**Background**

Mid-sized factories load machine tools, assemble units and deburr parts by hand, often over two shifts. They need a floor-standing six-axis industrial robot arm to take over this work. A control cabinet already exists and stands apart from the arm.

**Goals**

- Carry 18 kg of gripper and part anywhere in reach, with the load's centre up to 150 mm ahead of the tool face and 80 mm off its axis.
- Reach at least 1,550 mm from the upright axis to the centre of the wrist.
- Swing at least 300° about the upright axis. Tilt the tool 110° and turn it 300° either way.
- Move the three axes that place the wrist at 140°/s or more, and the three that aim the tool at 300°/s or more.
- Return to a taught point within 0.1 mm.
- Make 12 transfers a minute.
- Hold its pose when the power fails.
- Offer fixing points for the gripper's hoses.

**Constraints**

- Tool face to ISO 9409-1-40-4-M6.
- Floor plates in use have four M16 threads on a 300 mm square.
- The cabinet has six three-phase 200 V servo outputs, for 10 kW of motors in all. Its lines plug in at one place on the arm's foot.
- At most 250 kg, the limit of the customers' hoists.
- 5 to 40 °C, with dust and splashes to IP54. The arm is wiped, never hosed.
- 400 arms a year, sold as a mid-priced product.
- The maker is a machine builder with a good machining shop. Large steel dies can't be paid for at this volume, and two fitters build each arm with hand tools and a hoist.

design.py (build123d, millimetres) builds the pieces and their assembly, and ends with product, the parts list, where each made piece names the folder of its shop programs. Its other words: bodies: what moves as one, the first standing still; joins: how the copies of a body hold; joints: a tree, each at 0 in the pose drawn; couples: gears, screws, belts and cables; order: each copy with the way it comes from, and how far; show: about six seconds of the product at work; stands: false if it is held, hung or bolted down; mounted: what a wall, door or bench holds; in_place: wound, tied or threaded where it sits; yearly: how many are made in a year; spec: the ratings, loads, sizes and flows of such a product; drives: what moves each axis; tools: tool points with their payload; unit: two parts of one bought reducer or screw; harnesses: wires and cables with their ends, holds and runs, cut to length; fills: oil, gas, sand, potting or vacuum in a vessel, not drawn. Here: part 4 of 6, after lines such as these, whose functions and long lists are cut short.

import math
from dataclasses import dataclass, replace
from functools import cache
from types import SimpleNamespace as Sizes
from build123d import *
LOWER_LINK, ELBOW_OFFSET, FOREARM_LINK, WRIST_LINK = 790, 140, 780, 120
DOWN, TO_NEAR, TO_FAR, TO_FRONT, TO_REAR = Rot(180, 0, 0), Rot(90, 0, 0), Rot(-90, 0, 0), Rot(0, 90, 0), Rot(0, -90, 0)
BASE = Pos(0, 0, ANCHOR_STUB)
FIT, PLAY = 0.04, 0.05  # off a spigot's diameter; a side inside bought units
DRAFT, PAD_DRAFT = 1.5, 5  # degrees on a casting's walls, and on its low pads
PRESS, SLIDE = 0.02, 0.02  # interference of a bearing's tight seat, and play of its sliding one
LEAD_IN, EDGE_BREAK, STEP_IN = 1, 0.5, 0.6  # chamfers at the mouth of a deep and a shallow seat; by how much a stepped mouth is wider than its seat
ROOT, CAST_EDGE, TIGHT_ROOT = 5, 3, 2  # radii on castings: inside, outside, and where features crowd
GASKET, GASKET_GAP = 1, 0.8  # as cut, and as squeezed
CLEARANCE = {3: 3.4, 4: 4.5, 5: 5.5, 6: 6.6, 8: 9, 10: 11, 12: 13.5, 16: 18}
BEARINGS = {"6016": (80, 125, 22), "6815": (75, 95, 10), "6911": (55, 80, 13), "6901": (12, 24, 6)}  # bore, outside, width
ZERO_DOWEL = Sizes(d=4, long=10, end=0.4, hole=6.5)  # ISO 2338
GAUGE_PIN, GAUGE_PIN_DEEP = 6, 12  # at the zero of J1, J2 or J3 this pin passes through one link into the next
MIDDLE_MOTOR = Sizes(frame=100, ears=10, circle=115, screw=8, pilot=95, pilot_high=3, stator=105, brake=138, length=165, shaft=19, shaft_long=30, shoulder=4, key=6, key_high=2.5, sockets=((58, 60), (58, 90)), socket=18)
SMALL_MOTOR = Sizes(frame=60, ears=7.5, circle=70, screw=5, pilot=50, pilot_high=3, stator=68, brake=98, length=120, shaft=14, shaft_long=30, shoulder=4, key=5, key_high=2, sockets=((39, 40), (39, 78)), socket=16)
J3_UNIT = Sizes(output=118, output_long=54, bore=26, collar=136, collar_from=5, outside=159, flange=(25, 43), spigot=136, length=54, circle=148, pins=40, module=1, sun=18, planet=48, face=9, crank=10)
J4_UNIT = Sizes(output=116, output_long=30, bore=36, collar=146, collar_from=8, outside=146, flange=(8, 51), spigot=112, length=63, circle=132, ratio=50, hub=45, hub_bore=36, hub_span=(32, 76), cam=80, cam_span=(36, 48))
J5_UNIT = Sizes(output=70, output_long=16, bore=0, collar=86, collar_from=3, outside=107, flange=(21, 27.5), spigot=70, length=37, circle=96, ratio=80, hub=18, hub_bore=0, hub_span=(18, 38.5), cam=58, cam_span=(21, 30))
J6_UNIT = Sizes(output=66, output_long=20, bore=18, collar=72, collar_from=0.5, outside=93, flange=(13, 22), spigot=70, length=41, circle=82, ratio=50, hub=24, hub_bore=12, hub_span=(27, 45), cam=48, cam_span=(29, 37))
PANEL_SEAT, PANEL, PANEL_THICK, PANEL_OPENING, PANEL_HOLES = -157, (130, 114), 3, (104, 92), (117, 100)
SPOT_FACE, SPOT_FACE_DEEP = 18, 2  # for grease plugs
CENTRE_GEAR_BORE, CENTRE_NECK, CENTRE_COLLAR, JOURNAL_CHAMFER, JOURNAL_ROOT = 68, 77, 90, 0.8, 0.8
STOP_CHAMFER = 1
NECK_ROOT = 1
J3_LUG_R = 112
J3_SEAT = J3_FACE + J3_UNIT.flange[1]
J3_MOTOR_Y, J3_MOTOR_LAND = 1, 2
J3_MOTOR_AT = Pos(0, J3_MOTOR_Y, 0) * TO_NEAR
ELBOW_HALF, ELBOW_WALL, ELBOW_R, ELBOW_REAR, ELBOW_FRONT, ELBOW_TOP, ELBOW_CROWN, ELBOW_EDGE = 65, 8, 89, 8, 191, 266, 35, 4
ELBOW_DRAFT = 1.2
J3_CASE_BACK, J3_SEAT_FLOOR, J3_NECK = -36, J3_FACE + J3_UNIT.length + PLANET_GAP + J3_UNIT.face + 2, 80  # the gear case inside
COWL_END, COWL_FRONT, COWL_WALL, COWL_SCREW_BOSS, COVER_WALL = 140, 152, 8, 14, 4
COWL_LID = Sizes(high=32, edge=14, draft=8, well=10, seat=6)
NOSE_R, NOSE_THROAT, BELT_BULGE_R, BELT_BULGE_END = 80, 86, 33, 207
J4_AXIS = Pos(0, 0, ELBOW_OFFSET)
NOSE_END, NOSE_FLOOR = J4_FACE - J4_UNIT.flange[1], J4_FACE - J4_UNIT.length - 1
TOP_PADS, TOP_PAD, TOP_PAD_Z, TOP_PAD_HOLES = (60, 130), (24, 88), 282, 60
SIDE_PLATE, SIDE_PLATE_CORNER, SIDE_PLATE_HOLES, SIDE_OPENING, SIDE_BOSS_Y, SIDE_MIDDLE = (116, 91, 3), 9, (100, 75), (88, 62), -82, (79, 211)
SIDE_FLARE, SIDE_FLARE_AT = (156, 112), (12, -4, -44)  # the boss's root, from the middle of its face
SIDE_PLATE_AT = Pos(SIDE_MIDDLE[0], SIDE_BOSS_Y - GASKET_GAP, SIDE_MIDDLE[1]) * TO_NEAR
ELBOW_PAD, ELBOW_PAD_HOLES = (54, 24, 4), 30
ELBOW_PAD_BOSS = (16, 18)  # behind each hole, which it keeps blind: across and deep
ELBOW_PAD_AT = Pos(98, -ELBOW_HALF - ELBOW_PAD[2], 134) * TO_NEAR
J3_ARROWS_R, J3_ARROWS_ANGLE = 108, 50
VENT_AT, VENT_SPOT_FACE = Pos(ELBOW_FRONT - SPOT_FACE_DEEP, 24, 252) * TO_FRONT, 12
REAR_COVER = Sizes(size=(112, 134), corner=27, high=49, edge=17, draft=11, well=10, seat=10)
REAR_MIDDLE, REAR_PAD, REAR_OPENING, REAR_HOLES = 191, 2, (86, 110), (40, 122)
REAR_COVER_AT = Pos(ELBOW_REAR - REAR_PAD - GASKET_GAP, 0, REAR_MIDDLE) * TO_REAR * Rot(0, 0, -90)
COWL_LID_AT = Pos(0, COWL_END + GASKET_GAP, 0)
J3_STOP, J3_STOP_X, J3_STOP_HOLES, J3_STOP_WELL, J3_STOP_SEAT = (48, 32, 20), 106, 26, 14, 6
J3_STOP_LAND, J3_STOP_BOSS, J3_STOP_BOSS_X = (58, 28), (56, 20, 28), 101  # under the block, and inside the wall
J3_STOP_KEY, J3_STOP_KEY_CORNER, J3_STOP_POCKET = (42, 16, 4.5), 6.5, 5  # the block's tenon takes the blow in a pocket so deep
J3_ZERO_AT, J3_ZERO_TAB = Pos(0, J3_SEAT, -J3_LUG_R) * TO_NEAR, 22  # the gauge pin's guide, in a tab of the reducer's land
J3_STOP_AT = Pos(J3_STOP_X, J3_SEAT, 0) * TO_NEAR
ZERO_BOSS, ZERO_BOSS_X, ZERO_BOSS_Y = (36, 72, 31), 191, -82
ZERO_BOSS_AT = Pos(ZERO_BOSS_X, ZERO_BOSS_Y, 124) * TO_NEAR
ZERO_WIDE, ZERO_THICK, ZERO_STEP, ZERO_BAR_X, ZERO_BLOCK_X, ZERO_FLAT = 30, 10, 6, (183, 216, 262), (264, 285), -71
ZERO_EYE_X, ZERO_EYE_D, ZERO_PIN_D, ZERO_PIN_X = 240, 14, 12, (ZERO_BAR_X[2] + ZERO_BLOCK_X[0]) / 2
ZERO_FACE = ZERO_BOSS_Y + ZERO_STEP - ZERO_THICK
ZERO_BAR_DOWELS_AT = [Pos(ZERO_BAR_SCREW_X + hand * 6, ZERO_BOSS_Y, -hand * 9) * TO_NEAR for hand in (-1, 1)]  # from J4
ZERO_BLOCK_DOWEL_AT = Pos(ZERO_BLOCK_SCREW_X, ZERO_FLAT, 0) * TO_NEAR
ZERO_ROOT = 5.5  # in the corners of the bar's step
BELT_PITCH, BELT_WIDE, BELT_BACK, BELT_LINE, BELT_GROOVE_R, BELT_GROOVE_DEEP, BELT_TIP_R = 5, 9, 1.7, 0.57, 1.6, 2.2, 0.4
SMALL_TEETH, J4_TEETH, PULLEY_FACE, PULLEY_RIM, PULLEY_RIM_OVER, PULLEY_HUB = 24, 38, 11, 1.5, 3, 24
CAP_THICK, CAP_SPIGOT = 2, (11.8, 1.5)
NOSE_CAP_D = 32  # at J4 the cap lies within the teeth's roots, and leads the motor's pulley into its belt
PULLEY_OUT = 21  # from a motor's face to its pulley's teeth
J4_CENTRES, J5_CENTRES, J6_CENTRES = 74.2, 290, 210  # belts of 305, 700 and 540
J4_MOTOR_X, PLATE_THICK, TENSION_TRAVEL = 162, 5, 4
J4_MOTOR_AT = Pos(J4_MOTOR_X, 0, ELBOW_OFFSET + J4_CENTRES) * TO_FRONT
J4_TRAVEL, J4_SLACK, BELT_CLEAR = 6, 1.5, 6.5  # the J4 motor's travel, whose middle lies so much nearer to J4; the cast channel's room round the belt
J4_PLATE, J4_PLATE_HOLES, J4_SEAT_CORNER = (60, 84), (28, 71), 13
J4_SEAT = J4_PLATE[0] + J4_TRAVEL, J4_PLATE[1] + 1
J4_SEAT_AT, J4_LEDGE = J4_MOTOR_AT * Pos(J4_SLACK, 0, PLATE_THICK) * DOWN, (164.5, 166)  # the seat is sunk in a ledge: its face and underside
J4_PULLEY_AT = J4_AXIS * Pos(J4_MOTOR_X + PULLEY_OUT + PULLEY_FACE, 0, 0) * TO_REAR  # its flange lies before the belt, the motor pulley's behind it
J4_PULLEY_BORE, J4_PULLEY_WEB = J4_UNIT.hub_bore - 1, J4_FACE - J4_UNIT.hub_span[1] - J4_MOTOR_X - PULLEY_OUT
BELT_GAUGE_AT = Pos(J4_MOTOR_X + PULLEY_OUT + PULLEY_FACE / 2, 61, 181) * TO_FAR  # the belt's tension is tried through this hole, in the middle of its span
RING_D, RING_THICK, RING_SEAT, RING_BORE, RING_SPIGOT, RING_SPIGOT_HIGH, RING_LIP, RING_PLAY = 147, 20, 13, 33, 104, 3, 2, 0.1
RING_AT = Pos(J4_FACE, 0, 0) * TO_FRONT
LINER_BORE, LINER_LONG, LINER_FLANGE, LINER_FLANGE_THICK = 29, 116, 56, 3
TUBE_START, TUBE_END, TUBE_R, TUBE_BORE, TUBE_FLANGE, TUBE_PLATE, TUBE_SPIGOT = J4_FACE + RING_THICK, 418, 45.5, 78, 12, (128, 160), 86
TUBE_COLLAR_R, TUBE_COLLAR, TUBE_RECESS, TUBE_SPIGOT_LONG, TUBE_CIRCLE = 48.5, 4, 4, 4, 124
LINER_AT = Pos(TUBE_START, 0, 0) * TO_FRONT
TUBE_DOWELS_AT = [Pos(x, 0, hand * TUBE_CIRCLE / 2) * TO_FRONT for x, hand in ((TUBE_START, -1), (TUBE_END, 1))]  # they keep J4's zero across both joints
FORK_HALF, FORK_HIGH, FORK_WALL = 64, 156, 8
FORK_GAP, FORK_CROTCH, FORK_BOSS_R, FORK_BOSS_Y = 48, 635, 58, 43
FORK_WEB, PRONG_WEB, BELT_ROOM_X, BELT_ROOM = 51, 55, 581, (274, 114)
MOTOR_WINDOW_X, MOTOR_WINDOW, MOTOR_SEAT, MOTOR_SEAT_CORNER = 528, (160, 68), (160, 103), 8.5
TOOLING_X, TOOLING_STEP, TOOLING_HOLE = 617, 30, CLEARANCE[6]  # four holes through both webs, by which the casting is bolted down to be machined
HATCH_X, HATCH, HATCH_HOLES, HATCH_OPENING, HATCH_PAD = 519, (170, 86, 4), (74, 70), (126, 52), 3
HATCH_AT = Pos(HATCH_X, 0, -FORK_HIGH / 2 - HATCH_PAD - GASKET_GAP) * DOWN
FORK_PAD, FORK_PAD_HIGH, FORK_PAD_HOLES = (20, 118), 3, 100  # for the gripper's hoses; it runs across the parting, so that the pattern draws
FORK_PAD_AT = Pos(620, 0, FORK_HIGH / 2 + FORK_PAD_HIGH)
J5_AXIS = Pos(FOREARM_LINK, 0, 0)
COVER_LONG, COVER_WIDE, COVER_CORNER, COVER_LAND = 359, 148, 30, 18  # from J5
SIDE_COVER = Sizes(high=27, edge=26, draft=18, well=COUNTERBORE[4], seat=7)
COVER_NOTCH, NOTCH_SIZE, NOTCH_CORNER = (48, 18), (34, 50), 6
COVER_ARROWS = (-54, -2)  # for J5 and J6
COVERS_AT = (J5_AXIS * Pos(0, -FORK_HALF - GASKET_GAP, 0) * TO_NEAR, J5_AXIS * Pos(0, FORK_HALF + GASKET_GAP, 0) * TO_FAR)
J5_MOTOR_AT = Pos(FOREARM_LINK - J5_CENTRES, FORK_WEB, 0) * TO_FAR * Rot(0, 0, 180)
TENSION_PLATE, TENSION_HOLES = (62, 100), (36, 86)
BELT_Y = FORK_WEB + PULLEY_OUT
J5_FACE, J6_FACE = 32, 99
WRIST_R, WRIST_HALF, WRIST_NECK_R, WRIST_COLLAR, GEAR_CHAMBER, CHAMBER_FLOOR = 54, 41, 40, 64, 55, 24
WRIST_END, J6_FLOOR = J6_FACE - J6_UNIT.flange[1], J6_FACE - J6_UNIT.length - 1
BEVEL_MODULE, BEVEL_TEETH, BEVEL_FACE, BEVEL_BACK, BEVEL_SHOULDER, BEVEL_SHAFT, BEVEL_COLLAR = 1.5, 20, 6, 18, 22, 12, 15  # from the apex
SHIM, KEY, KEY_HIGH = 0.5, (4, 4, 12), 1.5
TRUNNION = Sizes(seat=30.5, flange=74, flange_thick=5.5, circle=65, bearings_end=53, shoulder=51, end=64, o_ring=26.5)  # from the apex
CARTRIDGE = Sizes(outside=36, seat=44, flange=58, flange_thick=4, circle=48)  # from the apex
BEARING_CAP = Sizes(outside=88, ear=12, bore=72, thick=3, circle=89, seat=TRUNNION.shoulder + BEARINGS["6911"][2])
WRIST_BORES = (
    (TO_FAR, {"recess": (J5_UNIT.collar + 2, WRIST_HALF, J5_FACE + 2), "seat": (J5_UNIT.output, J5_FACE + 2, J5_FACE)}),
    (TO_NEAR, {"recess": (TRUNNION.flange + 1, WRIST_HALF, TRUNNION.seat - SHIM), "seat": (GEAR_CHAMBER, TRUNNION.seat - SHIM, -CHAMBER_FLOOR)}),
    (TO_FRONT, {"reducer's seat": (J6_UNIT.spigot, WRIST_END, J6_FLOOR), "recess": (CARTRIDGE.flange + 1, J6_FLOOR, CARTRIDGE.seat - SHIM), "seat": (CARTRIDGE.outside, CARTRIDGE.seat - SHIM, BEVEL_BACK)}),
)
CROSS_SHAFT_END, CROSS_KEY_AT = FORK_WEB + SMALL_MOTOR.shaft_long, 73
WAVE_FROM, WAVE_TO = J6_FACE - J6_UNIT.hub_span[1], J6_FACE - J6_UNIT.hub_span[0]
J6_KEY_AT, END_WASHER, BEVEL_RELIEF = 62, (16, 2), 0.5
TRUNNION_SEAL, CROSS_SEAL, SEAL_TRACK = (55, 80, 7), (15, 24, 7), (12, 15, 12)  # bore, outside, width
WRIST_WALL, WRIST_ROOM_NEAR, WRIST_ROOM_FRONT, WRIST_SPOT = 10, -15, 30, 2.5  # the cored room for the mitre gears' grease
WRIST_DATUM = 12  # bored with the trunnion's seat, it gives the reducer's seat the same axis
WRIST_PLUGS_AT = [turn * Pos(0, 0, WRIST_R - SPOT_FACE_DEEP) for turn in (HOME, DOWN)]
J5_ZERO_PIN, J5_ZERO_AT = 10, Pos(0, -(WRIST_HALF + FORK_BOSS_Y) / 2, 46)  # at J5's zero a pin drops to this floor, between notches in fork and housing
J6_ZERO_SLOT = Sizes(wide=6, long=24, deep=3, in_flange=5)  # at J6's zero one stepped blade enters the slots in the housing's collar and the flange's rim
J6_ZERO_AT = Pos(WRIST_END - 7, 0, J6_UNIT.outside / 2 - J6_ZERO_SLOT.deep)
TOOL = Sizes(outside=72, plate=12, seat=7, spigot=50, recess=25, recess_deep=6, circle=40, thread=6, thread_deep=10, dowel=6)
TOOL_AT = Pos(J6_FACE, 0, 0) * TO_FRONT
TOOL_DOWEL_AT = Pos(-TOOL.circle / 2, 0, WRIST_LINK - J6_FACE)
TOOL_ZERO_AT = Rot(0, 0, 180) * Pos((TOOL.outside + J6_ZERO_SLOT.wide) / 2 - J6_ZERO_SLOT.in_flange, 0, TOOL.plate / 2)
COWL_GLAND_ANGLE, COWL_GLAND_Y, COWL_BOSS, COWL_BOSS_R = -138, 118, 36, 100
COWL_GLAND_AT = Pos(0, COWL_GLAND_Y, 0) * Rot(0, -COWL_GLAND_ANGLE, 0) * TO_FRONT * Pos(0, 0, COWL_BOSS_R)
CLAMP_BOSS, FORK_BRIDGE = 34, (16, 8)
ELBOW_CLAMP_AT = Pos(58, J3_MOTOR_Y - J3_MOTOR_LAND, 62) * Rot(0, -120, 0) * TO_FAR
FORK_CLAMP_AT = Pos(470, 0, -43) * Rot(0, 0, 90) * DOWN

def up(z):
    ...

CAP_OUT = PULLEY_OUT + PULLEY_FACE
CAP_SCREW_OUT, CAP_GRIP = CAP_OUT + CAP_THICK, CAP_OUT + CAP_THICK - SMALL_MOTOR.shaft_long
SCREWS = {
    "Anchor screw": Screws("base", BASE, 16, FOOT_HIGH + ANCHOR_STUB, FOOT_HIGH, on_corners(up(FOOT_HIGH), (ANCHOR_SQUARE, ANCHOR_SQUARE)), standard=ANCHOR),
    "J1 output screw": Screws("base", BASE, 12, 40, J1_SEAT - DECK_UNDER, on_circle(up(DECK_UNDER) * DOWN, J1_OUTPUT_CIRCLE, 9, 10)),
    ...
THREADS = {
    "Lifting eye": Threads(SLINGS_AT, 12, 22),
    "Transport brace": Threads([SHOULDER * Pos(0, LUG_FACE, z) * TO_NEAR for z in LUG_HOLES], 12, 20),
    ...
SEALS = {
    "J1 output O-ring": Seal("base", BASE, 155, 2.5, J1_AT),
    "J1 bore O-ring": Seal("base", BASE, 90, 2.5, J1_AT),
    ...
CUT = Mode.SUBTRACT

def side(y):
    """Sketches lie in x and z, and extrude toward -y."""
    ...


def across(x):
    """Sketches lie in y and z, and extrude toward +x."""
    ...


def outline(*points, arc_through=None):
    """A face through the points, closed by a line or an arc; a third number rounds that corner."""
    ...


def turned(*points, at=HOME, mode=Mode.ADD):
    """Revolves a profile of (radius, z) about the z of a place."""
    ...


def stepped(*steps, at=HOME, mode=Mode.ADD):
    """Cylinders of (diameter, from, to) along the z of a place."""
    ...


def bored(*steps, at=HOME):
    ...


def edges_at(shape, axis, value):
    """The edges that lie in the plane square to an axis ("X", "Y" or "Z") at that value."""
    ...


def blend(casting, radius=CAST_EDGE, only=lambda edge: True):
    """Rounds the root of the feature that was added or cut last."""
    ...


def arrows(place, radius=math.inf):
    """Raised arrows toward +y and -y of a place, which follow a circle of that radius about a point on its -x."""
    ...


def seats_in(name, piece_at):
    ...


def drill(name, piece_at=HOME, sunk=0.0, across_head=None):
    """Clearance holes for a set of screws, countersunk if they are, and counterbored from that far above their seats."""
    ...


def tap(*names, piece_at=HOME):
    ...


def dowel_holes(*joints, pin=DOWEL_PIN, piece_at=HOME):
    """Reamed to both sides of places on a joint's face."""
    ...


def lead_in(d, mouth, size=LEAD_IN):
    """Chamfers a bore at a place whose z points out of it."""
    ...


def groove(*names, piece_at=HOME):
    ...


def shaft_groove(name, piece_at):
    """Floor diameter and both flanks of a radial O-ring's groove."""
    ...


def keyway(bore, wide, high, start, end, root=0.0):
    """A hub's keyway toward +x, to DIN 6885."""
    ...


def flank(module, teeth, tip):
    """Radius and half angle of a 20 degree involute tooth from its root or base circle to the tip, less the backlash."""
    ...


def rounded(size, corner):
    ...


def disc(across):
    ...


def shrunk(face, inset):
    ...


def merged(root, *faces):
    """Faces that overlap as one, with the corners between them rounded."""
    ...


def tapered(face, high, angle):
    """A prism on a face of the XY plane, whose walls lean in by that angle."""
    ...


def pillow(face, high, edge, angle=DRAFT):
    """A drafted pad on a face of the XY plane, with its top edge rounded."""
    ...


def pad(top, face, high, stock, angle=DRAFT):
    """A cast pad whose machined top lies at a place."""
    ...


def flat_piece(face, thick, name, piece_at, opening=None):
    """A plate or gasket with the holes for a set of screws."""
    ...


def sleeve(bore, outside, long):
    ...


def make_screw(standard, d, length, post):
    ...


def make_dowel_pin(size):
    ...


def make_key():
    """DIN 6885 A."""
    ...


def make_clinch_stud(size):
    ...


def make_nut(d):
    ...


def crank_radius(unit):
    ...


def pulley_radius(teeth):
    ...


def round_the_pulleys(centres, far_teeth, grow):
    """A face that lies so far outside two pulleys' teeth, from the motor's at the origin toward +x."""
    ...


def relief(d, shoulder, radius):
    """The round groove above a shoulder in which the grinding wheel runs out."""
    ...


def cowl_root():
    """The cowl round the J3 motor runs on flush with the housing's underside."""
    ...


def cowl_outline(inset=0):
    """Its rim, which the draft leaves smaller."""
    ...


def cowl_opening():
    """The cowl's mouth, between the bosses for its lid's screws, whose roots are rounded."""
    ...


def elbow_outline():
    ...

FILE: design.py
def elbow_half(face, half, crown, astride=(), neck=0):
    """One half of the elbow housing or of the room inside it, drafted from the parting toward -y. Astride the parting lie features with their root radii; neck rounds the corner above J3."""
    with BuildPart() as box:
        add(side(0) * tapered(face, half, ELBOW_DRAFT))
        fillet(edges_at(box, "Y", -half).sort_by(Axis.Z)[-1], crown)
        if neck:
            fillet(box.edges().sort_by_distance((ELBOW_REAR, -half / 2, ELBOW_R))[0], neck)
        fillet(edges_at(box, "Y", -half).sort_by(Axis.Z)[:-1], ELBOW_EDGE)
        for feature, root in astride:
            add(split(feature, side(0), mode=Mode.PRIVATE))
            blend(box, root, lambda edge: edge.center().Y < -0.1)
    return box.part


NOSE_AT, SIDE_FACE_AT, REAR_FACE_AT = J4_AXIS * TO_FRONT, SIDE_PLATE_AT * up(-GASKET_GAP), REAR_COVER_AT * up(-GASKET_GAP)


def elbow_middle(stock):
    """The top pads, the rear cover's pad, the J4 nose and the bulge over its belt."""
    with BuildPart() as top_pads:
        for x in TOP_PADS:
            pad(Pos(x, 0, TOP_PAD_Z), rounded(TOP_PAD, 8), TOP_PAD_Z - ELBOW_TOP + ELBOW_WALL, stock, PAD_DRAFT)
    with BuildPart() as rear_pad:
        pad(REAR_FACE_AT, rear_outline(), 2 * REAR_PAD, stock)
    with BuildPart() as nose:
        turned((0, ELBOW_FRONT - 40), (ELBOW_HALF - 4, ELBOW_FRONT - 40), (NOSE_R, ELBOW_FRONT - 6, 20), (NOSE_R, NOSE_END - 2), (NOSE_R - 2 - stock, NOSE_END + stock), (0, NOSE_END + stock), at=NOSE_AT)
    bulge = pillow(rounded((2 * BELT_BULGE_R + 2, 2 * BELT_BULGE_R + 40), BELT_BULGE_R - 8), BELT_BULGE_END - ELBOW_FRONT + 2, 4)
    return (top_pads.part, ROOT), (rear_pad.part, TIGHT_ROOT), (nose.part, CAST_EDGE), (across(ELBOW_FRONT - 2) * Pos(0, ELBOW_OFFSET + J4_CENTRES - 20) * bulge, TIGHT_ROOT)


def elbow_body(stock=0):
    """The housing's outside; stock is what the foundry leaves on the faces that are machined."""
    side_face, middle = rounded((SIDE_PLATE[0] + 4, SIDE_PLATE[1] + 4), SIDE_PLATE_CORNER + 2), elbow_middle(stock)
    zero_tab = Pos(0, J3_ZERO_TAB - J3_LUG_R) * rounded((J3_ZERO_TAB, 3 * J3_ZERO_TAB), 10)
    land = merged(ROOT, disc(J3_UNIT.outside + 2), Pos(J3_STOP_BOSS_X, 0) * rounded(J3_STOP_LAND, 10), zero_tab)
    with BuildPart() as cowl_half:
        add(side(0) * tapered(cowl_root(), COWL_END + stock, ELBOW_DRAFT))
        split(bisect_by=side(ELBOW_EDGE + CAST_EDGE - ELBOW_HALF))
        add(elbow_half(elbow_outline(), ELBOW_HALF, ELBOW_CROWN, middle))
        blend(cowl_half, ROOT)
        mirror(about=side(0), mode=Mode.REPLACE)
    with BuildPart() as body:
        add([elbow_half(elbow_outline(), ELBOW_HALF, ELBOW_CROWN, middle, ROOT), cowl_half.part])
        # Bosses for the side plate, the reducer and its stop block, the user's fittings, the zero bar and the gland
        loft([SIDE_FACE_AT * side_face, SIDE_FACE_AT * Pos(*SIDE_FLARE_AT) * rounded(SIDE_FLARE, 20)], ruled=True)
        blend(body)
        if stock:
            pad(SIDE_FACE_AT, side_face, 0, stock, 4 * PAD_DRAFT)
        pad(SEALS["J3 case O-ring"].seat, land, ELBOW_WALL, stock)
        blend(body, TIGHT_ROOT)
        pad(ELBOW_PAD_AT, rounded(ELBOW_PAD, 11), ELBOW_PAD[2] + 1, stock, PAD_DRAFT)
        blend(body)
        pad(ZERO_BOSS_AT, rounded(ZERO_BOSS, 16), ZERO_BOSS[2], stock)
        blend(body, TIGHT_ROOT)
        stepped((COWL_BOSS, 0, ELBOW_R - ELBOW_WALL - COWL_BOSS_R), at=COWL_GLAND_AT)
        blend(body)
        arrows(Pos(0, -ELBOW_HALF, 0) * TO_NEAR * Rot(0, 0, J3_ARROWS_ANGLE) * Pos(J3_ARROWS_R, 0), J3_ARROWS_R)
    return body.part

def elbow_room(stock=0):
    """The cored room: what is left between the J3 gear case, the bosses and the ledge for the J4 motor, and its five openings."""
    belt_deep, near = CAP_SCREW_OUT + 3, Pos(0, -ELBOW_HALF, 0) * TO_FAR
    seat, frame = J3_MOTOR_AT * DOWN, MIDDLE_MOTOR.frame
    shelf = seat * up(-J3_MOTOR_LAND)
    with BuildSketch() as side_view:
        add(shrunk(elbow_outline(), ELBOW_WALL))
        with Locations(J4_LEDGE):
            Rectangle(ELBOW_FRONT, ELBOW_TOP, align=Align.MIN, mode=CUT)
        fillet(side_view.vertices().filter_by(lambda corner: abs(corner.Y - J4_LEDGE[1]) < 1), 6)
        fillet(side_view.vertices().sort_by_distance((ELBOW_REAR + ELBOW_WALL, ELBOW_R, 0))[0], ROOT + ELBOW_WALL)
    with BuildPart() as motor_pad:
        pad(shelf, merged(8, rounded((frame + 11, frame + 11), 15), shelf.inverse() * ELBOW_CLAMP_AT * disc(CLAMP_BOSS + 3)), ELBOW_HALF, 0)
        pad(seat, rounded((frame + 2, frame + 2), 10), J3_MOTOR_LAND + 1, stock, PAD_DRAFT)
        blend(motor_pad, TIGHT_ROOT)
    with BuildPart() as room:
        add(elbow_half(side_view.face(), ELBOW_HALF - ELBOW_WALL, ELBOW_CROWN - ELBOW_WALL))
        mirror(about=side(0))
        add(near * pillow(Rot(0, 0, 180) * disc(2 * ELBOW_R - 4), ELBOW_HALF + J3_CASE_BACK, CAST_EDGE), mode=CUT)
        blend(room, 2.5)
        add(motor_pad.part, mode=CUT)
        blend(room, TIGHT_ROOT)
        add(Pos(J3_STOP_BOSS_X, J3_SEAT, 0) * TO_FAR * pillow(rounded(J3_STOP_BOSS, 8), J3_STOP_BOSS[2], CAST_EDGE), mode=CUT)
        blend(room, TIGHT_ROOT)
        add([mouth * DOWN * pillow(disc(ELBOW_PAD_BOSS[0]), ELBOW_PAD_BOSS[1], 2) for mouth in THREADS["Elbow pad"].mouths], mode=CUT)
        blend(room, TIGHT_ROOT)
        # The belt's channel, and the openings
        add(J4_MOTOR_AT * pillow(round_the_pulleys(J4_CENTRES, J4_TEETH, BELT_BACK + BELT_CLEAR), belt_deep, TIGHT_ROOT, 0))
        extrude(side(COWL_END + stock) * cowl_opening(), COWL_END + stock - ELBOW_HALF / 2)
        stepped((NOSE_THROAT, J4_MOTOR_X, NOSE_END), at=NOSE_AT)
        stepped((J3_NECK, J3_SEAT, J3_MOTOR_Y + stock), at=TO_FAR)
        for seal, d, deep in (("J3 case O-ring", J3_UNIT.spigot, J3_SEAT_FLOOR - J3_SEAT), ("J4 case O-ring", J4_UNIT.spigot, NOSE_END - NOSE_FLOOR)):
            add(SEALS[seal].seat * up(stock) * DOWN * pillow(disc(d - 2 * stock), deep, stock, 0))
        extrude(SIDE_FACE_AT * up(stock) * rounded(SIDE_OPENING, 10), -40 - stock)
        extrude(REAR_FACE_AT * up(stock) * rounded(REAR_OPENING, 6), -2 * ELBOW_WALL - stock)
    return room.part


def make_elbow_housing():
    with BuildPart() as elbow:
        add(elbow_body())
        add(elbow_room(), mode=CUT)
        extrude(J4_SEAT_AT * rounded(J4_SEAT, J4_SEAT_CORNER), 2 * ELBOW_WALL, mode=CUT)
        bored((MIDDLE_MOTOR.pilot + STEP_IN, 0, LEAD_IN / 2), (MIDDLE_MOTOR.pilot, 0, MIDDLE_MOTOR.pilot_high), at=J3_MOTOR_AT)
        bored((J4_UNIT.spigot + STEP_IN, NOSE_END - LEAD_IN, NOSE_END), at=NOSE_AT)
        bored((SPOT_FACE, 0, 2 * SPOT_FACE_DEEP), at=SCREWS["J3 grease inlet"].seats[0])
        bored((SPOT_FACE, 0, NOSE_R - BELT_GAUGE_AT.position.Y), at=BELT_GAUGE_AT)
        bored((GAUGE_PIN, -ELBOW_WALL, 0), at=J3_ZERO_AT)
        extrude(J3_STOP_AT * rounded(J3_STOP_KEY, J3_STOP_KEY_CORNER), -J3_STOP_POCKET, mode=CUT)
        dowel_holes(*[J4_AXIS * place for place in ZERO_BAR_DOWELS_AT], pin=ZERO_DOWEL)
        bored((VENT_SPOT_FACE, 0, 2 * SPOT_FACE_DEEP), at=VENT_AT)
        tap("J3 case screw", "J3 motor screw", "J3 stop screw", "Cowl screw", "Rear cover screw", "Side plate screw", "Zero bar screw", "J4 case screw", "J4 plate screw", "Elbow tie bar",
            "J3 grease inlet", "Belt sight plug", "Belt gauge plug", "Vent plug", "Cowl gland", "Top pad", "Elbow pad")
        groove("J3 case O-ring", "J3 motor O-ring", "J4 case O-ring")
    return elbow.part


def hood(face, sizes, name, piece_at, solid=()):
    """A cover as cast: a drafted shell on a face of the XY plane, with a boss for each screw and under the solid faces."""
    feet = [Pos(seat.position.X, seat.position.Y) * disc(sizes.well + 2 * COVER_WALL - 1) for seat in seats_in(name, piece_at)]
    with BuildPart() as room:
        add(pillow(shrunk(face, COVER_WALL), sizes.high - COVER_WALL, sizes.edge - COVER_WALL, sizes.draft))
        add([tapered(foot, sizes.high, -2 * DRAFT) for foot in (*feet, *solid)], mode=CUT)
        blend(room, only=lambda edge: edge.center().Z > 1)
    with BuildPart() as cover:
        add(pillow(face, sizes.high, sizes.edge, sizes.draft))
        add(room.part, mode=CUT)
    return cover.part


def scallops(face, name, piece_at):
    """The seats of a cover's screws, each with its x toward the nearest edge."""
    seats = [seat.position for seat in seats_in(name, piece_at)]
    ways = [face.outer_wire().closest_points(Vertex(seat.X, seat.Y, 0))[0] - seat for seat in seats]
    return [Pos(seat) * Rot(0, 0, round(math.degrees(math.atan2(way.Y, way.X)))) for seat, way in zip(seats, ways)]


def screwed_hood(shell, face, sizes, name, piece_at):
    """Each screw's head lies in a scallop that is open to the edge."""
    with BuildPart() as cover:
        add(shell)
        with BuildSketch(*scallops(face, name, piece_at)):
            SlotCenterPoint((sizes.well, 0), (0, 0), sizes.well)
        extrude(amount=sizes.high, mode=CUT)
        drill(name, piece_at)
    return cover.part


def rear_outline():
    return rounded(REAR_COVER.size, REAR_COVER.corner)


def rear_hood():
    return hood(rear_outline(), REAR_COVER, "Rear cover screw", REAR_COVER_AT)


def make_rear_cover():
    return screwed_hood(rear_hood(), rear_outline(), REAR_COVER, "Rear cover screw", REAR_COVER_AT)


def make_rear_gasket():
    return flat_piece(rear_outline(), GASKET, "Rear cover screw", REAR_COVER_AT, rounded(REAR_OPENING, 16))


def lid_outline():
    return mirror(cowl_outline(), Plane.XZ).face()


def cowl_hood():
    return hood(lid_outline(), COWL_LID, "Cowl screw", COWL_LID_AT * TO_FAR)


def make_cowl_lid():
    return screwed_hood(cowl_hood(), lid_outline(), COWL_LID, "Cowl screw", COWL_LID_AT * TO_FAR)


def make_cowl_gasket():
    return flat_piece(cowl_outline(), GASKET, "Cowl screw", COWL_LID_AT * TO_NEAR, cowl_opening())


def make_side_plate():
    with BuildPart() as plate:
        extrude(rounded(SIDE_PLATE, SIDE_PLATE_CORNER), SIDE_PLATE[2])
        drill("Side plate screw", SIDE_PLATE_AT)
    return plate.part


def make_side_gasket():
    return flat_piece(rounded(SIDE_PLATE, SIDE_PLATE_CORNER), GASKET, "Side plate screw", SIDE_PLATE_AT, rounded(SIDE_OPENING, 10))


def j3_stop_tenon():
    return shrunk(rounded(J3_STOP_KEY, J3_STOP_KEY_CORNER), FIT / 2)


def make_j3_stop_block():
    with BuildPart() as block:
        extrude(rounded(J3_STOP, 4), J3_STOP[2])
        chamfer(edges_at(block, "Z", J3_STOP[2]), STOP_CHAMFER)
        extrude(j3_stop_tenon(), -J3_STOP_KEY[2])
        drill("J3 stop screw", J3_STOP_AT, sunk=J3_STOP[2], across_head=J3_STOP_WELL)
    return block.part


ZERO_PIN_AT = Pos(ZERO_PIN_X, 0, 0) * TO_FAR  # a pin drops between bar and block at J4's zero


def make_zero_bar():
    (start, step, end), seat = ZERO_BAR_X, ZERO_BOSS_Y
    with BuildPart() as bar:
        extrude(outline((start, seat), (step - 1, seat, ZERO_ROOT), (step + 1, seat + ZERO_STEP), (end, seat + ZERO_STEP), (end, ZERO_FACE), (step + 2, ZERO_FACE, ZERO_ROOT), (step, seat - ZERO_THICK), (start, seat - ZERO_THICK)), ZERO_WIDE / 2, both=True)
        bored((ZERO_EYE_D, seat - ZERO_THICK, 0), at=Pos(ZERO_EYE_X, 0, 0) * TO_FAR)
        bored((ZERO_PIN_D, seat - ZERO_THICK, 0), at=ZERO_PIN_AT)
        drill("Zero bar screw", J4_AXIS, sunk=ZERO_THICK)
        dowel_holes(*ZERO_BAR_DOWELS_AT, pin=ZERO_DOWEL)
    return bar.part


def make_zero_block():
    (start, end), top = ZERO_BLOCK_X, ZERO_FACE
    with BuildPart() as block:
        with Locations((start, top, 0)):
            Box(end - start, ZERO_FLAT - top, ZERO_WIDE + 2, align=(Align.MIN, Align.MIN, Align.CENTER))
        bored((ZERO_PIN_D, top, 0), at=ZERO_PIN_AT)
        drill("Zero block screw", sunk=ZERO_THICK)
        dowel_holes(ZERO_BLOCK_DOWEL_AT, pin=ZERO_DOWEL)
    return block.part


def motor_plate(size, corner, holes, travel, screws, motor_at):
    """Carries a wrist motor; its slots let the belt be drawn tight."""
    with BuildPart() as plate:
        with BuildSketch():
            RectangleRounded(*size, corner)
            Circle(SMALL_MOTOR.pilot / 2, mode=CUT)
            with GridLocations(*holes, 2, 2):
                SlotCenterToCenter(travel, CLEARANCE[5], mode=CUT)
        extrude(amount=PLATE_THICK)
        tap(screws, piece_at=motor_at)
    return plate.part


def make_j4_motor_plate():
    return motor_plate(J4_PLATE, J4_SEAT_CORNER, J4_PLATE_HOLES, J4_TRAVEL, "J4 motor screw", J4_MOTOR_AT)


def make_tension_plate():
    return motor_plate(TENSION_PLATE, 6, TENSION_HOLES, TENSION_TRAVEL, "J5 motor screw", J5_MOTOR_AT)


def pulley_teeth(teeth):
    """A 5M toothed rim from z = 0 up, with a guide flange under it."""
    tip = pulley_radius(teeth)
    with BuildSketch() as rim:
        Circle(tip)
        with PolarLocations(tip - BELT_GROOVE_DEEP + BELT_GROOVE_R + 1, teeth):
            SlotCenterToCenter(2, 2 * BELT_GROOVE_R, mode=CUT)
        fillet(rim.vertices().filter_by(lambda corner: Vector(corner).length > tip - 0.01), BELT_TIP_R)
    extrude(rim.sketch, PULLEY_FACE)
    stepped((round(2 * (tip + PULLEY_RIM_OVER)), -PULLEY_RIM, 0))


def keyed_pulley(bore, key, key_high, hub, hub_long):
    with BuildPart() as pulley:
        pulley_teeth(SMALL_TEETH)
        stepped((hub, -hub_long, 0))
        bored((bore, -hub_long, PULLEY_FACE))
        lead_in(bore, up(-hub_long) * DOWN, EDGE_BREAK)
        keyway(bore, key, key_high, -hub_long, PULLEY_FACE)
    return pulley.part


@cache
def make_motor_pulley():
    return keyed_pulley(SMALL_MOTOR.shaft, SMALL_MOTOR.key, SMALL_MOTOR.key_high, PULLEY_HUB, PULLEY_OUT - SMALL_MOTOR.shoulder)


def make_j5_pulley():
    return keyed_pulley(SMALL_MOTOR.shaft, SMALL_MOTOR.key, SMALL_MOTOR.key_high, PULLEY_HUB, PULLEY_RIM)


def make_j6_pulley():
    return keyed_pulley(BEVEL_SHAFT, KEY[0], KEY_HIGH, PULLEY_HUB, BELT_Y - TRUNNION.bearings_end - SEAL_TRACK[2])


def make_j4_pulley():
    with BuildPart() as pulley:
        pulley_teeth(J4_TEETH)
        bored((J4_PULLEY_BORE, -PULLEY_RIM, PULLEY_FACE), (J4_UNIT.hub + FIT, -PULLEY_RIM, PULLEY_FACE - J4_PULLEY_WEB))
        drill("J4 pulley screw", J4_PULLEY_AT)
    return pulley.part


def pulley_cap(across, edge=0):
    """Clamps a pulley on its shaft."""
    with BuildPart() as cap:
        stepped((across, 0, CAP_THICK), (CAP_SPIGOT[0], -CAP_SPIGOT[1], 0))
        if edge:
            chamfer(edges_at(cap, "Z", CAP_THICK), edge)
        drill("J4 cap screw", J4_MOTOR_AT * up(CAP_OUT))
    return cap.part


@cache
def make_pulley_cap():
    """It is the belt's second guide flange."""
    return pulley_cap(round(2 * (pulley_radius(SMALL_TEETH) + PULLEY_RIM_OVER)))


def make_nose_cap():
    return pulley_cap(NOSE_CAP_D, LEAD_IN)


# ---------------------------------------------------------------- forearm
def make_j4_output_ring():
    inner, outer, top = RING_SPIGOT / 2 - RING_SPIGOT_HIGH, (RING_SPIGOT - RING_PLAY) / 2, RING_THICK + RING_SPIGOT_HIGH
    with BuildPart() as ring:
        stepped((RING_D, -RING_LIP, RING_THICK))
        chamfer(edges_at(ring, "Z", -RING_LIP), 1)
        bored((J4_UNIT.output, -RING_LIP, 0), (RING_BORE, 0, RING_THICK))
        lead_in(J4_UNIT.output, up(-RING_LIP) * DOWN, EDGE_BREAK)
        turned((inner, RING_THICK), (outer, RING_THICK), (outer, top - EDGE_BREAK), (outer - EDGE_BREAK, top), (inner, top))
        with Locations((0, ZERO_FLAT, 0)):
            Box(RING_D, 10, 3 * RING_THICK, align=(Align.CENTER, Align.MAX, Align.CENTER), mode=CUT)
        drill("J4 output screw", RING_AT, sunk=RING_THICK)
        tap("Liner screw", "Tube rear screw", "Zero block screw", piece_at=RING_AT)
        dowel_holes(TUBE_DOWELS_AT[0], piece_at=RING_AT)
        dowel_holes(ZERO_BLOCK_DOWEL_AT, pin=ZERO_DOWEL, piece_at=RING_AT)
        groove("J4 output O-ring", "Tube rear O-ring", piece_at=RING_AT)
    return ring.part


def make_j4_cable_tube():
    """Keeps the wrist's cables off the fast hollow shaft."""
    bore, outside = LINER_BORE / 2, RING_BORE / 2 - 0.1
    with BuildPart() as liner:
        turned((bore, -LINER_LONG, 1), (outside, -LINER_LONG), (outside, 0), (LINER_FLANGE / 2, 0), (LINER_FLANGE / 2, LINER_FLANGE_THICK), (bore, LINER_FLANGE_THICK, 2))
        drill("Liner screw", LINER_AT)
    return liner.part


def tube_body(stock=0):
    """The forearm tube's outside, parted along its axis; stock lies on both faces of each flange, and on the spigot."""
    start, neck, plate, end = TUBE_START - stock, TUBE_START + TUBE_FLANGE, TUBE_END - TUBE_FLANGE, TUBE_END + stock
    half, high, spigot = TUBE_PLATE[0] / 2, TUBE_PLATE[1] / 2, (TUBE_SPIGOT - FIT) / 2
    low = high - half * math.tan(math.radians(DRAFT))
    with BuildPart() as body:
        turned((0, start), (RING_D / 2 + stock, start), (RING_D / 2 + stock, neck + stock), (TUBE_COLLAR_R, neck + stock), (TUBE_COLLAR_R, neck + TUBE_COLLAR), (TUBE_R, neck + 18, 40),
               (TUBE_R, plate - 2 * TUBE_COLLAR, ROOT), (TUBE_COLLAR_R, plate - TUBE_COLLAR), (TUBE_COLLAR_R, end), (0, end), at=TO_FRONT)
        extrude(across(plate - stock) * outline((0, -high), (half, -low, 12), (half, low, 12), (0, high), (-half, low, 12), (-half, -low, 12)), TUBE_FLANGE + 2 * stock)
        turned((0, end), (spigot + 4 * stock, end), (spigot + stock, end + TUBE_SPIGOT_LONG), (0, end + TUBE_SPIGOT_LONG), at=TO_FRONT)
    return body.part


def make_forearm_tube():
    end = TUBE_END + TUBE_SPIGOT_LONG
    with BuildPart() as tube:
        add(tube_body())
        chamfer(edges_at(tube, "X", end), EDGE_BREAK)
        bored((TUBE_BORE, TUBE_START, end), (RING_SPIGOT, TUBE_START, TUBE_START + TUBE_RECESS), at=TO_FRONT)
        lead_in(RING_SPIGOT, Pos(TUBE_START, 0, 0) * TO_REAR, EDGE_BREAK)
        drill("Tube rear screw")
        drill("Tube front screw")
        dowel_holes(*TUBE_DOWELS_AT)
        groove("Tube front O-ring")
    return tube.part


FORK_SIDES = J5_AXIS * TO_FAR, J5_AXIS * TO_NEAR
HATCH_FACE_AT = HATCH_AT * up(-GASKET_GAP)


def fork_gap():
    with BuildPart() as gap:
        extrude(outline((FORK_CROTCH, -FORK_GAP, 30), (FOREARM_LINK + FORK_HIGH, -FORK_GAP), (FOREARM_LINK + FORK_HIGH, FORK_GAP), (FORK_CROTCH, FORK_GAP, 30)), FORK_HIGH, both=True)
        for axis in FORK_SIDES:
            turned((0, FORK_BOSS_Y), (FORK_BOSS_R, FORK_BOSS_Y, 2), (FORK_BOSS_R + 2, FORK_GAP, CAST_EDGE), (FORK_BOSS_R + 6, FORK_GAP), (0, FORK_HALF), at=axis, mode=CUT)
    return gap.part


def fork_body(stock=0):
    """A box for the two motors that runs out in two prongs, with a shallow room for a belt in each flank."""
    with BuildSketch() as flank_view:
        with Locations((FOREARM_LINK, 0)):
            Rectangle(FOREARM_LINK - TUBE_END + FORK_WALL, FORK_HIGH, align=(Align.MAX, Align.CENTER))
            Circle(FORK_HIGH / 2)
    with BuildPart() as body:
        pad(HATCH_FACE_AT, rounded((HATCH[0] + 4, HATCH[1] + 4), 12), 2 * HATCH_PAD, stock)
        split(bisect_by=side(0))
        add(side(0) * tapered(flank_view.face(), FORK_HALF + stock, DRAFT))
        blend(body, TIGHT_ROOT, lambda edge: edge.center().Y < -1)
        add(split(FORK_PAD_AT * up(-2 * FORK_PAD_HIGH) * tapered(rounded(FORK_PAD, 6), 2 * FORK_PAD_HIGH + stock, PAD_DRAFT), side(0), mode=Mode.PRIVATE))
        blend(body, TIGHT_ROOT, lambda edge: edge.center().Y < -0.1)
        mirror(about=side(0))
        split(bisect_by=across(TUBE_END - stock))
        add(fork_gap(), mode=CUT)
        for axis in FORK_SIDES:
            add(axis * Pos(BELT_ROOM_X - FOREARM_LINK, 0, FORK_HALF + ROOT) * DOWN * pillow(rounded(BELT_ROOM, 10), FORK_HALF + ROOT - PRONG_WEB, 2, 2 * DRAFT), mode=CUT)
    return body.part


def fork_room(stock=0):
    """The cored room for the motors with the bridge for the cable clamp, and its four openings."""
    start, end = TUBE_END + TUBE_FLANGE, FORK_CROTCH - FORK_WALL
    with BuildPart() as room:
        with Locations(((start + end) / 2, 0, 0)):
            Box(end - start, 2 * (FORK_WEB - FORK_WALL), FORK_HIGH - 2 * FORK_WALL)
        fillet(room.edges(), ROOT)
        extrude(FORK_CLAMP_AT * up(-FORK_BRIDGE[1] / 2) * (Plane.YZ * rounded(FORK_BRIDGE, TIGHT_ROOT)), FORK_WEB, both=True, mode=CUT)
        blend(room)
        extrude(side(0) * Pos(MOTOR_WINDOW_X, 0) * rounded(MOTOR_WINDOW, 6), PRONG_WEB, both=True)
        extrude(HATCH_FACE_AT * up(stock) * rounded(HATCH_OPENING, 12), -2 * FORK_WALL - stock)
        stepped((TUBE_BORE, TUBE_END - stock, start), at=TO_FRONT)
    return room.part


def motor_seat(axis):
    """The floor on which the tension plates slide."""
    return axis * Pos(MOTOR_WINDOW_X - FOREARM_LINK, 0, FORK_WEB) * rounded(MOTOR_SEAT, MOTOR_SEAT_CORNER)


def tooling_holes(axis):
    return [axis * Pos(TOOLING_X - FOREARM_LINK, (k - 1.5) * TOOLING_STEP, PRONG_WEB) for k in range(4)]


def make_fork():
    (far, near), reducer_seat = FORK_SIDES, J5_FACE + J5_UNIT.flange[0]
    with BuildPart() as fork:
        add(fork_body())
        add(fork_room(), mode=CUT)
        for axis in FORK_SIDES:
            extrude(motor_seat(axis), FORK_HALF, mode=CUT)
        bored((TUBE_SPIGOT, TUBE_END, TUBE_END + TUBE_SPIGOT_LONG + 1), at=TO_FRONT)
        bored((J5_UNIT.collar, 0, FORK_HALF), (J5_UNIT.outside + 2, reducer_seat, FORK_HALF), at=far)
        # The near eye is bored through the far one; the support bearing floats in it, and the reducer alone holds the wrist along J5
        bored((BEARINGS["6911"][1], 0, FORK_HALF), at=near)
        for d, mouth in ((TUBE_SPIGOT, Pos(TUBE_END, 0, 0) * TO_REAR), (BEARINGS["6911"][1], near * up(BEARING_CAP.seat))):
            lead_in(d, mouth, EDGE_BREAK)
        tap("Tube front screw", "Hatch screw", "Near cover screw", "Far cover screw", "J5 plate screw", "J6 plate screw", "J5 case screw", "Bearing cap screw", "Fork clamp screw", "Fork pad")
        dowel_holes(TUBE_DOWELS_AT[1])
        for mouth in tooling_holes(near):
            bored((TOOLING_HOLE, -2 * PRONG_WEB, 0), at=mouth)
        bored((J5_ZERO_PIN, 0, FORK_BOSS_R), at=J5_AXIS * J5_ZERO_AT)
        groove("J5 case O-ring")
    return fork.part


def cover_outline():
    half = COVER_WIDE / 2
    with BuildSketch() as shape:
        with BuildLine():
            FilletPolyline((0, half), (-COVER_LONG, half), (-COVER_LONG, -half), (0, -half), radius=COVER_CORNER)
            ThreePointArc((0, -half), (half, 0), (0, half))
        make_face()
    return shape.face()


def cover_notches(grow=0):
    """The two corners of the nose that are cut down to the rim."""
    notch = rounded([size + 2 * grow for size in NOTCH_SIZE], NOTCH_CORNER + grow)
    return [Pos(COVER_NOTCH[0] + NOTCH_SIZE[0] / 2, hand * (COVER_NOTCH[1] + NOTCH_SIZE[1] / 2)) * notch for hand in (-1, 1)]


def side_hood():
    with BuildPart() as cover:
        add(hood(cover_outline(), SIDE_COVER, "Near cover screw", COVERS_AT[0], cover_notches(COVER_WALL - 0.5)))
        for x in COVER_ARROWS:
            arrows(Pos(x, 0, SIDE_COVER.high))
    return cover.part


@cache
def make_side_cover():
    with BuildPart() as cover:
        add(side_hood())
        for notch in cover_notches():
            extrude(up(SIDE_COVER.seat) * notch, SIDE_COVER.high, mode=CUT)
        drill("Near cover screw", COVERS_AT[0], sunk=SIDE_COVER.high)
    return cover.part


@cache
def make_cover_gasket():
    return flat_piece(cover_outline(), GASKET, "Near cover screw", COVERS_AT[0], shrunk(cover_outline(), COVER_LAND))


def make_hatch():
    return flat_piece(rounded(HATCH, 10), HATCH[2], "Hatch screw", HATCH_AT)


def make_hatch_gasket():
    return flat_piece(rounded(HATCH, 10), GASKET, "Hatch screw", HATCH_AT, rounded(HATCH_OPENING, 12))


def make_bearing_cap():
    """A narrow ring that clears the side cover's bosses, with an ear for each screw."""
    place = J5_AXIS * TO_NEAR * up(BEARING_CAP.seat)
    ears = [Pos(seat.position.X, seat.position.Y) * disc(BEARING_CAP.ear) for seat in seats_in("Bearing cap screw", place)]
    return flat_piece(merged(ROOT, disc(BEARING_CAP.outside), *ears), BEARING_CAP.thick, "Bearing cap screw", place, disc(BEARING_CAP.bore))


# ---------------------------------------------------------------- wrist
def wrist_body(stock=0):
    """A drum on J5 with a neck on J6."""
    with BuildPart() as body:
        turned((0, -WRIST_HALF), (WRIST_R, -WRIST_HALF, 4), (WRIST_R, WRIST_HALF, 4), (0, WRIST_HALF), at=TO_FAR * Rot(0, 0, 180))
        turned((0, 0), (WRIST_NECK_R, 0), (WRIST_NECK_R, WRIST_COLLAR, 3), (J6_UNIT.outside / 2, WRIST_COLLAR + 1, 2), (J6_UNIT.outside / 2, WRIST_END + stock), (0, WRIST_END + stock), at=TO_FRONT)
        blend(body)
    return body.part


def wrist_room():
    """The cored room round the mitre gears; a wall in front of it bears the cartridge."""
    with BuildPart() as room:
        stepped((2 * (WRIST_R - WRIST_WALL), WRIST_ROOM_NEAR, CHAMBER_FLOOR - WRIST_SPOT), at=TO_FAR)
        split(bisect_by=across(WRIST_ROOM_FRONT), keep=Keep.BOTTOM)
        fillet(room.edges(), ROOT)
    return room.part


def j6_zero_slot():
    return J6_ZERO_AT * rounded((J6_ZERO_SLOT.long, J6_ZERO_SLOT.wide), TIGHT_ROOT)


def make_wrist_housing():
    with BuildPart() as wrist:
        add(wrist_body())
        add(wrist_room(), mode=CUT)
        for axis, bores in WRIST_BORES:
            bored(*bores.values(), at=axis)
            d, mouth, _ = bores["seat"]
            lead_in(d, axis * up(mouth), EDGE_BREAK)
        bored((WRIST_DATUM, CHAMBER_FLOOR, J5_FACE), at=TO_FAR)
        for place in WRIST_PLUGS_AT:
            bored((SPOT_FACE, 0, SPOT_FACE_DEEP), at=place)
        bored((J5_ZERO_PIN, 0, WRIST_R), at=J5_ZERO_AT)
        extrude(j6_zero_slot(), J6_ZERO_SLOT.wide, mode=CUT)
        drill("J5 output screw")
        tap("Trunnion screw", "Cartridge screw", "J6 case screw", "Wrist grease inlet", "Wrist grease outlet")
        groove("J5 output O-ring", "J6 case O-ring")
    return wrist.part


def bearing_bores(end, top):
    """Seats for a bevel shaft's two bearings, with the shoulder between them."""
    _, outside, wide = BEARINGS["6901"]
    bored((outside - PRESS / 2, BEVEL_SHOULDER, BEVEL_SHOULDER + wide), (outside - 3, BEVEL_SHOULDER, end), (outside - PRESS / 2, end - wide, top))
    for mouth in (up(top), up(BEVEL_SHOULDER) * DOWN):
        lead_in(outside - PRESS / 2, mouth, EDGE_BREAK)


def make_trunnion():
    """The wrist's journal in the near prong, with the track of a lip seal beside the bearing's seat; the J6 cross shaft runs inside it."""
    with BuildPart() as trunnion:
        stepped((GEAR_CHAMBER - FIT, BEVEL_SHOULDER, TRUNNION.seat), (TRUNNION.flange, TRUNNION.seat, TRUNNION.seat + TRUNNION.flange_thick), (BEARINGS["6911"][0] + PRESS, TRUNNION.seat, TRUNNION.end))
        chamfer(edges_at(trunnion, "Z", BEVEL_SHOULDER) + edges_at(trunnion, "Z", TRUNNION.end), JOURNAL_CHAMFER)
        bearing_bores(TRUNNION.bearings_end, TRUNNION.end)
        drill("Trunnion screw", TO_NEAR)
        floor, start, end = shaft_groove("Trunnion O-ring", TO_NEAR)
        add(up(start) * sleeve(floor, TRUNNION.flange, end - start), mode=CUT)
    return trunnion.part


def make_cartridge():
    top = CARTRIDGE.seat + CARTRIDGE.flange_thick
    with BuildPart() as cartridge:
        stepped((CARTRIDGE.outside - FIT, BEVEL_SHOULDER, CARTRIDGE.seat), (CARTRIDGE.flange, CARTRIDGE.seat, top))
        chamfer(edges_at(cartridge, "Z", BEVEL_SHOULDER), 0.8)
        bearing_bores(CARTRIDGE.seat, top)
        drill("Cartridge screw", TO_FRONT)
    return cartridge.part


def shim(bore, outside, screws, axis):
    return flat_piece(disc(outside), SHIM, screws, axis, disc(bore))


def make_trunnion_shim():
    return shim(GEAR_CHAMBER + 0.5, TRUNNION.flange, "Trunnion screw", TO_NEAR)


def make_cartridge_shim():
    return shim(CARTRIDGE.outside + 0.5, CARTRIDGE.flange, "Cartridge screw", TO_FRONT)

def bevel_gap():
    """One tooth space of a straight mitre gear whose apex is the origin, drawn on the back cone and run toward the apex."""
    cone = BEVEL_MODULE * BEVEL_TEETH / math.sqrt(2)
    teeth = BEVEL_TEETH * math.sqrt(2)
    curve = [(r, 180 / teeth - a) for r, a in flank(BEVEL_MODULE, teeth, cone + 1.3 * BEVEL_MODULE)]
    root = (cone - 1.25 * BEVEL_MODULE, curve[0][1])
    with BuildPart() as gap:
        for share in (1.1, 0.9 - BEVEL_FACE / cone):
            with BuildSketch(Plane((0, 0, share * cone * math.sqrt(2)), x_dir=(1, 0, -1), z_dir=(1, 0, 1))):
                with BuildLine():
                    for hand in (-1, 1):
                        Spline(*[polar(share * r, hand * a) for r, a in curve])
                    Polyline(*[polar(share * r, hand * a) for (r, a), hand in ((curve[0], -1), (root, -1), (root, 1), (curve[0], 1))])
                    Line(*[polar(share * curve[-1][0], hand * curve[-1][1]) for hand in (-1, 1)])
                make_face()
        loft(ruled=True)
    return gap.part


def bevel_shaft(end, key_at, screw, axis):
    """A mitre gear cut on its shaft, with a tooth space and the key toward +x."""
    heel, rise = BEVEL_MODULE * BEVEL_TEETH / 2, BEVEL_MODULE / math.sqrt(2)
    toe = 1 - BEVEL_FACE / (heel * math.sqrt(2))
    tip, root = (heel + rise, heel - rise), (heel - 1.6 * rise, heel + 1.6 * rise)
    shaft = BEVEL_SHAFT / 2
    with BuildPart() as gear:
        turned((0, toe * root[1]), (toe * root[0], toe * root[1]), (toe * tip[0], toe * tip[1]), tip, (2 * heel - BEVEL_BACK, BEVEL_BACK), (BEVEL_COLLAR / 2, BEVEL_BACK, NECK_ROOT),
               (BEVEL_COLLAR / 2, BEVEL_SHOULDER), (shaft, BEVEL_SHOULDER), (shaft, end - EDGE_BREAK), (shaft - EDGE_BREAK, end), (0, end))
        relief(BEVEL_SHAFT, BEVEL_SHOULDER, BEVEL_RELIEF)
        gap = bevel_gap()
        with PolarLocations(0, BEVEL_TEETH):
            add(gap, mode=CUT)
        add(up(key_at) * make_key(), mode=CUT)
        tap(screw, piece_at=axis)
    return gear.part


def make_cross_shaft():
    return bevel_shaft(CROSS_SHAFT_END, CROSS_KEY_AT, "J6 pulley screw", TO_NEAR)


def make_j6_shaft():
    return bevel_shaft(WAVE_TO - 1, J6_KEY_AT, "J6 shaft screw", TO_FRONT)


def spacer(long):
    return sleeve(BEVEL_SHAFT + 0.1, BEVEL_COLLAR, long)


def make_long_spacer():
    return spacer(TRUNNION.bearings_end - BEVEL_SHOULDER - 2 * BEARINGS["6901"][2])


def make_short_spacer():
    return spacer(WAVE_FROM - CARTRIDGE.seat)


def make_end_washer():
    return sleeve(CLEARANCE[5], *END_WASHER)


def make_tool_flange():
    face = WRIST_LINK - J6_FACE
    with BuildPart() as flange:
        stepped((J6_UNIT.bore - FIT, -3, 0), (TOOL.outside, 0, TOOL.plate), (TOOL.spigot, TOOL.plate, face))
        bored((TOOL.recess, face - TOOL.recess_deep, face))
        chamfer(edges_at(flange, "Z", face) + edges_at(flange, "Z", -3) + edges_at(flange, "Z", TOOL.plate).sort_by(SortBy.LENGTH)[-1:], 0.5)
        tap("Tool", piece_at=TOOL_AT)
        bored((TOOL.dowel, -TOOL.thread_deep, 0), at=TOOL_DOWEL_AT)
        with BuildSketch(TOOL_ZERO_AT):
            SlotCenterPoint((J6_ZERO_SLOT.wide, 0), (0, 0), J6_ZERO_SLOT.wide)
        extrude(amount=TOOL.plate, mode=CUT)
        drill("Flange screw", TOOL_AT, sunk=TOOL.plate)
        groove("Flange O-ring", piece_at=TOOL_AT)
    return flange.part


# ---------------------------------------------------------------- where the drives lie
def meshing(toward, driver_turn, driver_teeth, teeth):
    """The turn of a gear that lies in that direction from its driver, so that a tooth of one faces a space of the other."""
    return toward + 180 + 180 / teeth + (toward - driver_turn) * driver_teeth / teeth


def cranks_at(unit_at, unit, angles, sun_turn):
    return [unit_at * Pos(*polar(crank_radius(unit), angle)) * Rot(0, 0, meshing(angle, sun_turn, unit.sun, unit.planet)) for angle in angles]


def screws(name):
    fastening = SCREWS[name]
    return [fastening.frame * seat * up(fastening.raised) * make_screw(fastening.standard, fastening.d, fastening.length, fastening.post) for seat in fastening.seats]


def washers(name):
    fastening = SCREWS[name]
    washer = sleeve(*fastening.washer)
    return [fastening.frame * seat * washer for seat in fastening.seats]


def clinch_studs(studs):
    stud = make_clinch_stud(studs)
    return [BASE * place * up(-PANEL_THICK) * stud for place in studs.at]


def nuts(studs):
    nut = make_nut(studs.d)
    return [BASE * place * up(studs.grip) * nut for place in studs.at]


def dowels(size, *joints):
    pin = make_dowel_pin(size)
    return [joint * up(-size.long / 2) * pin for joint in joints]
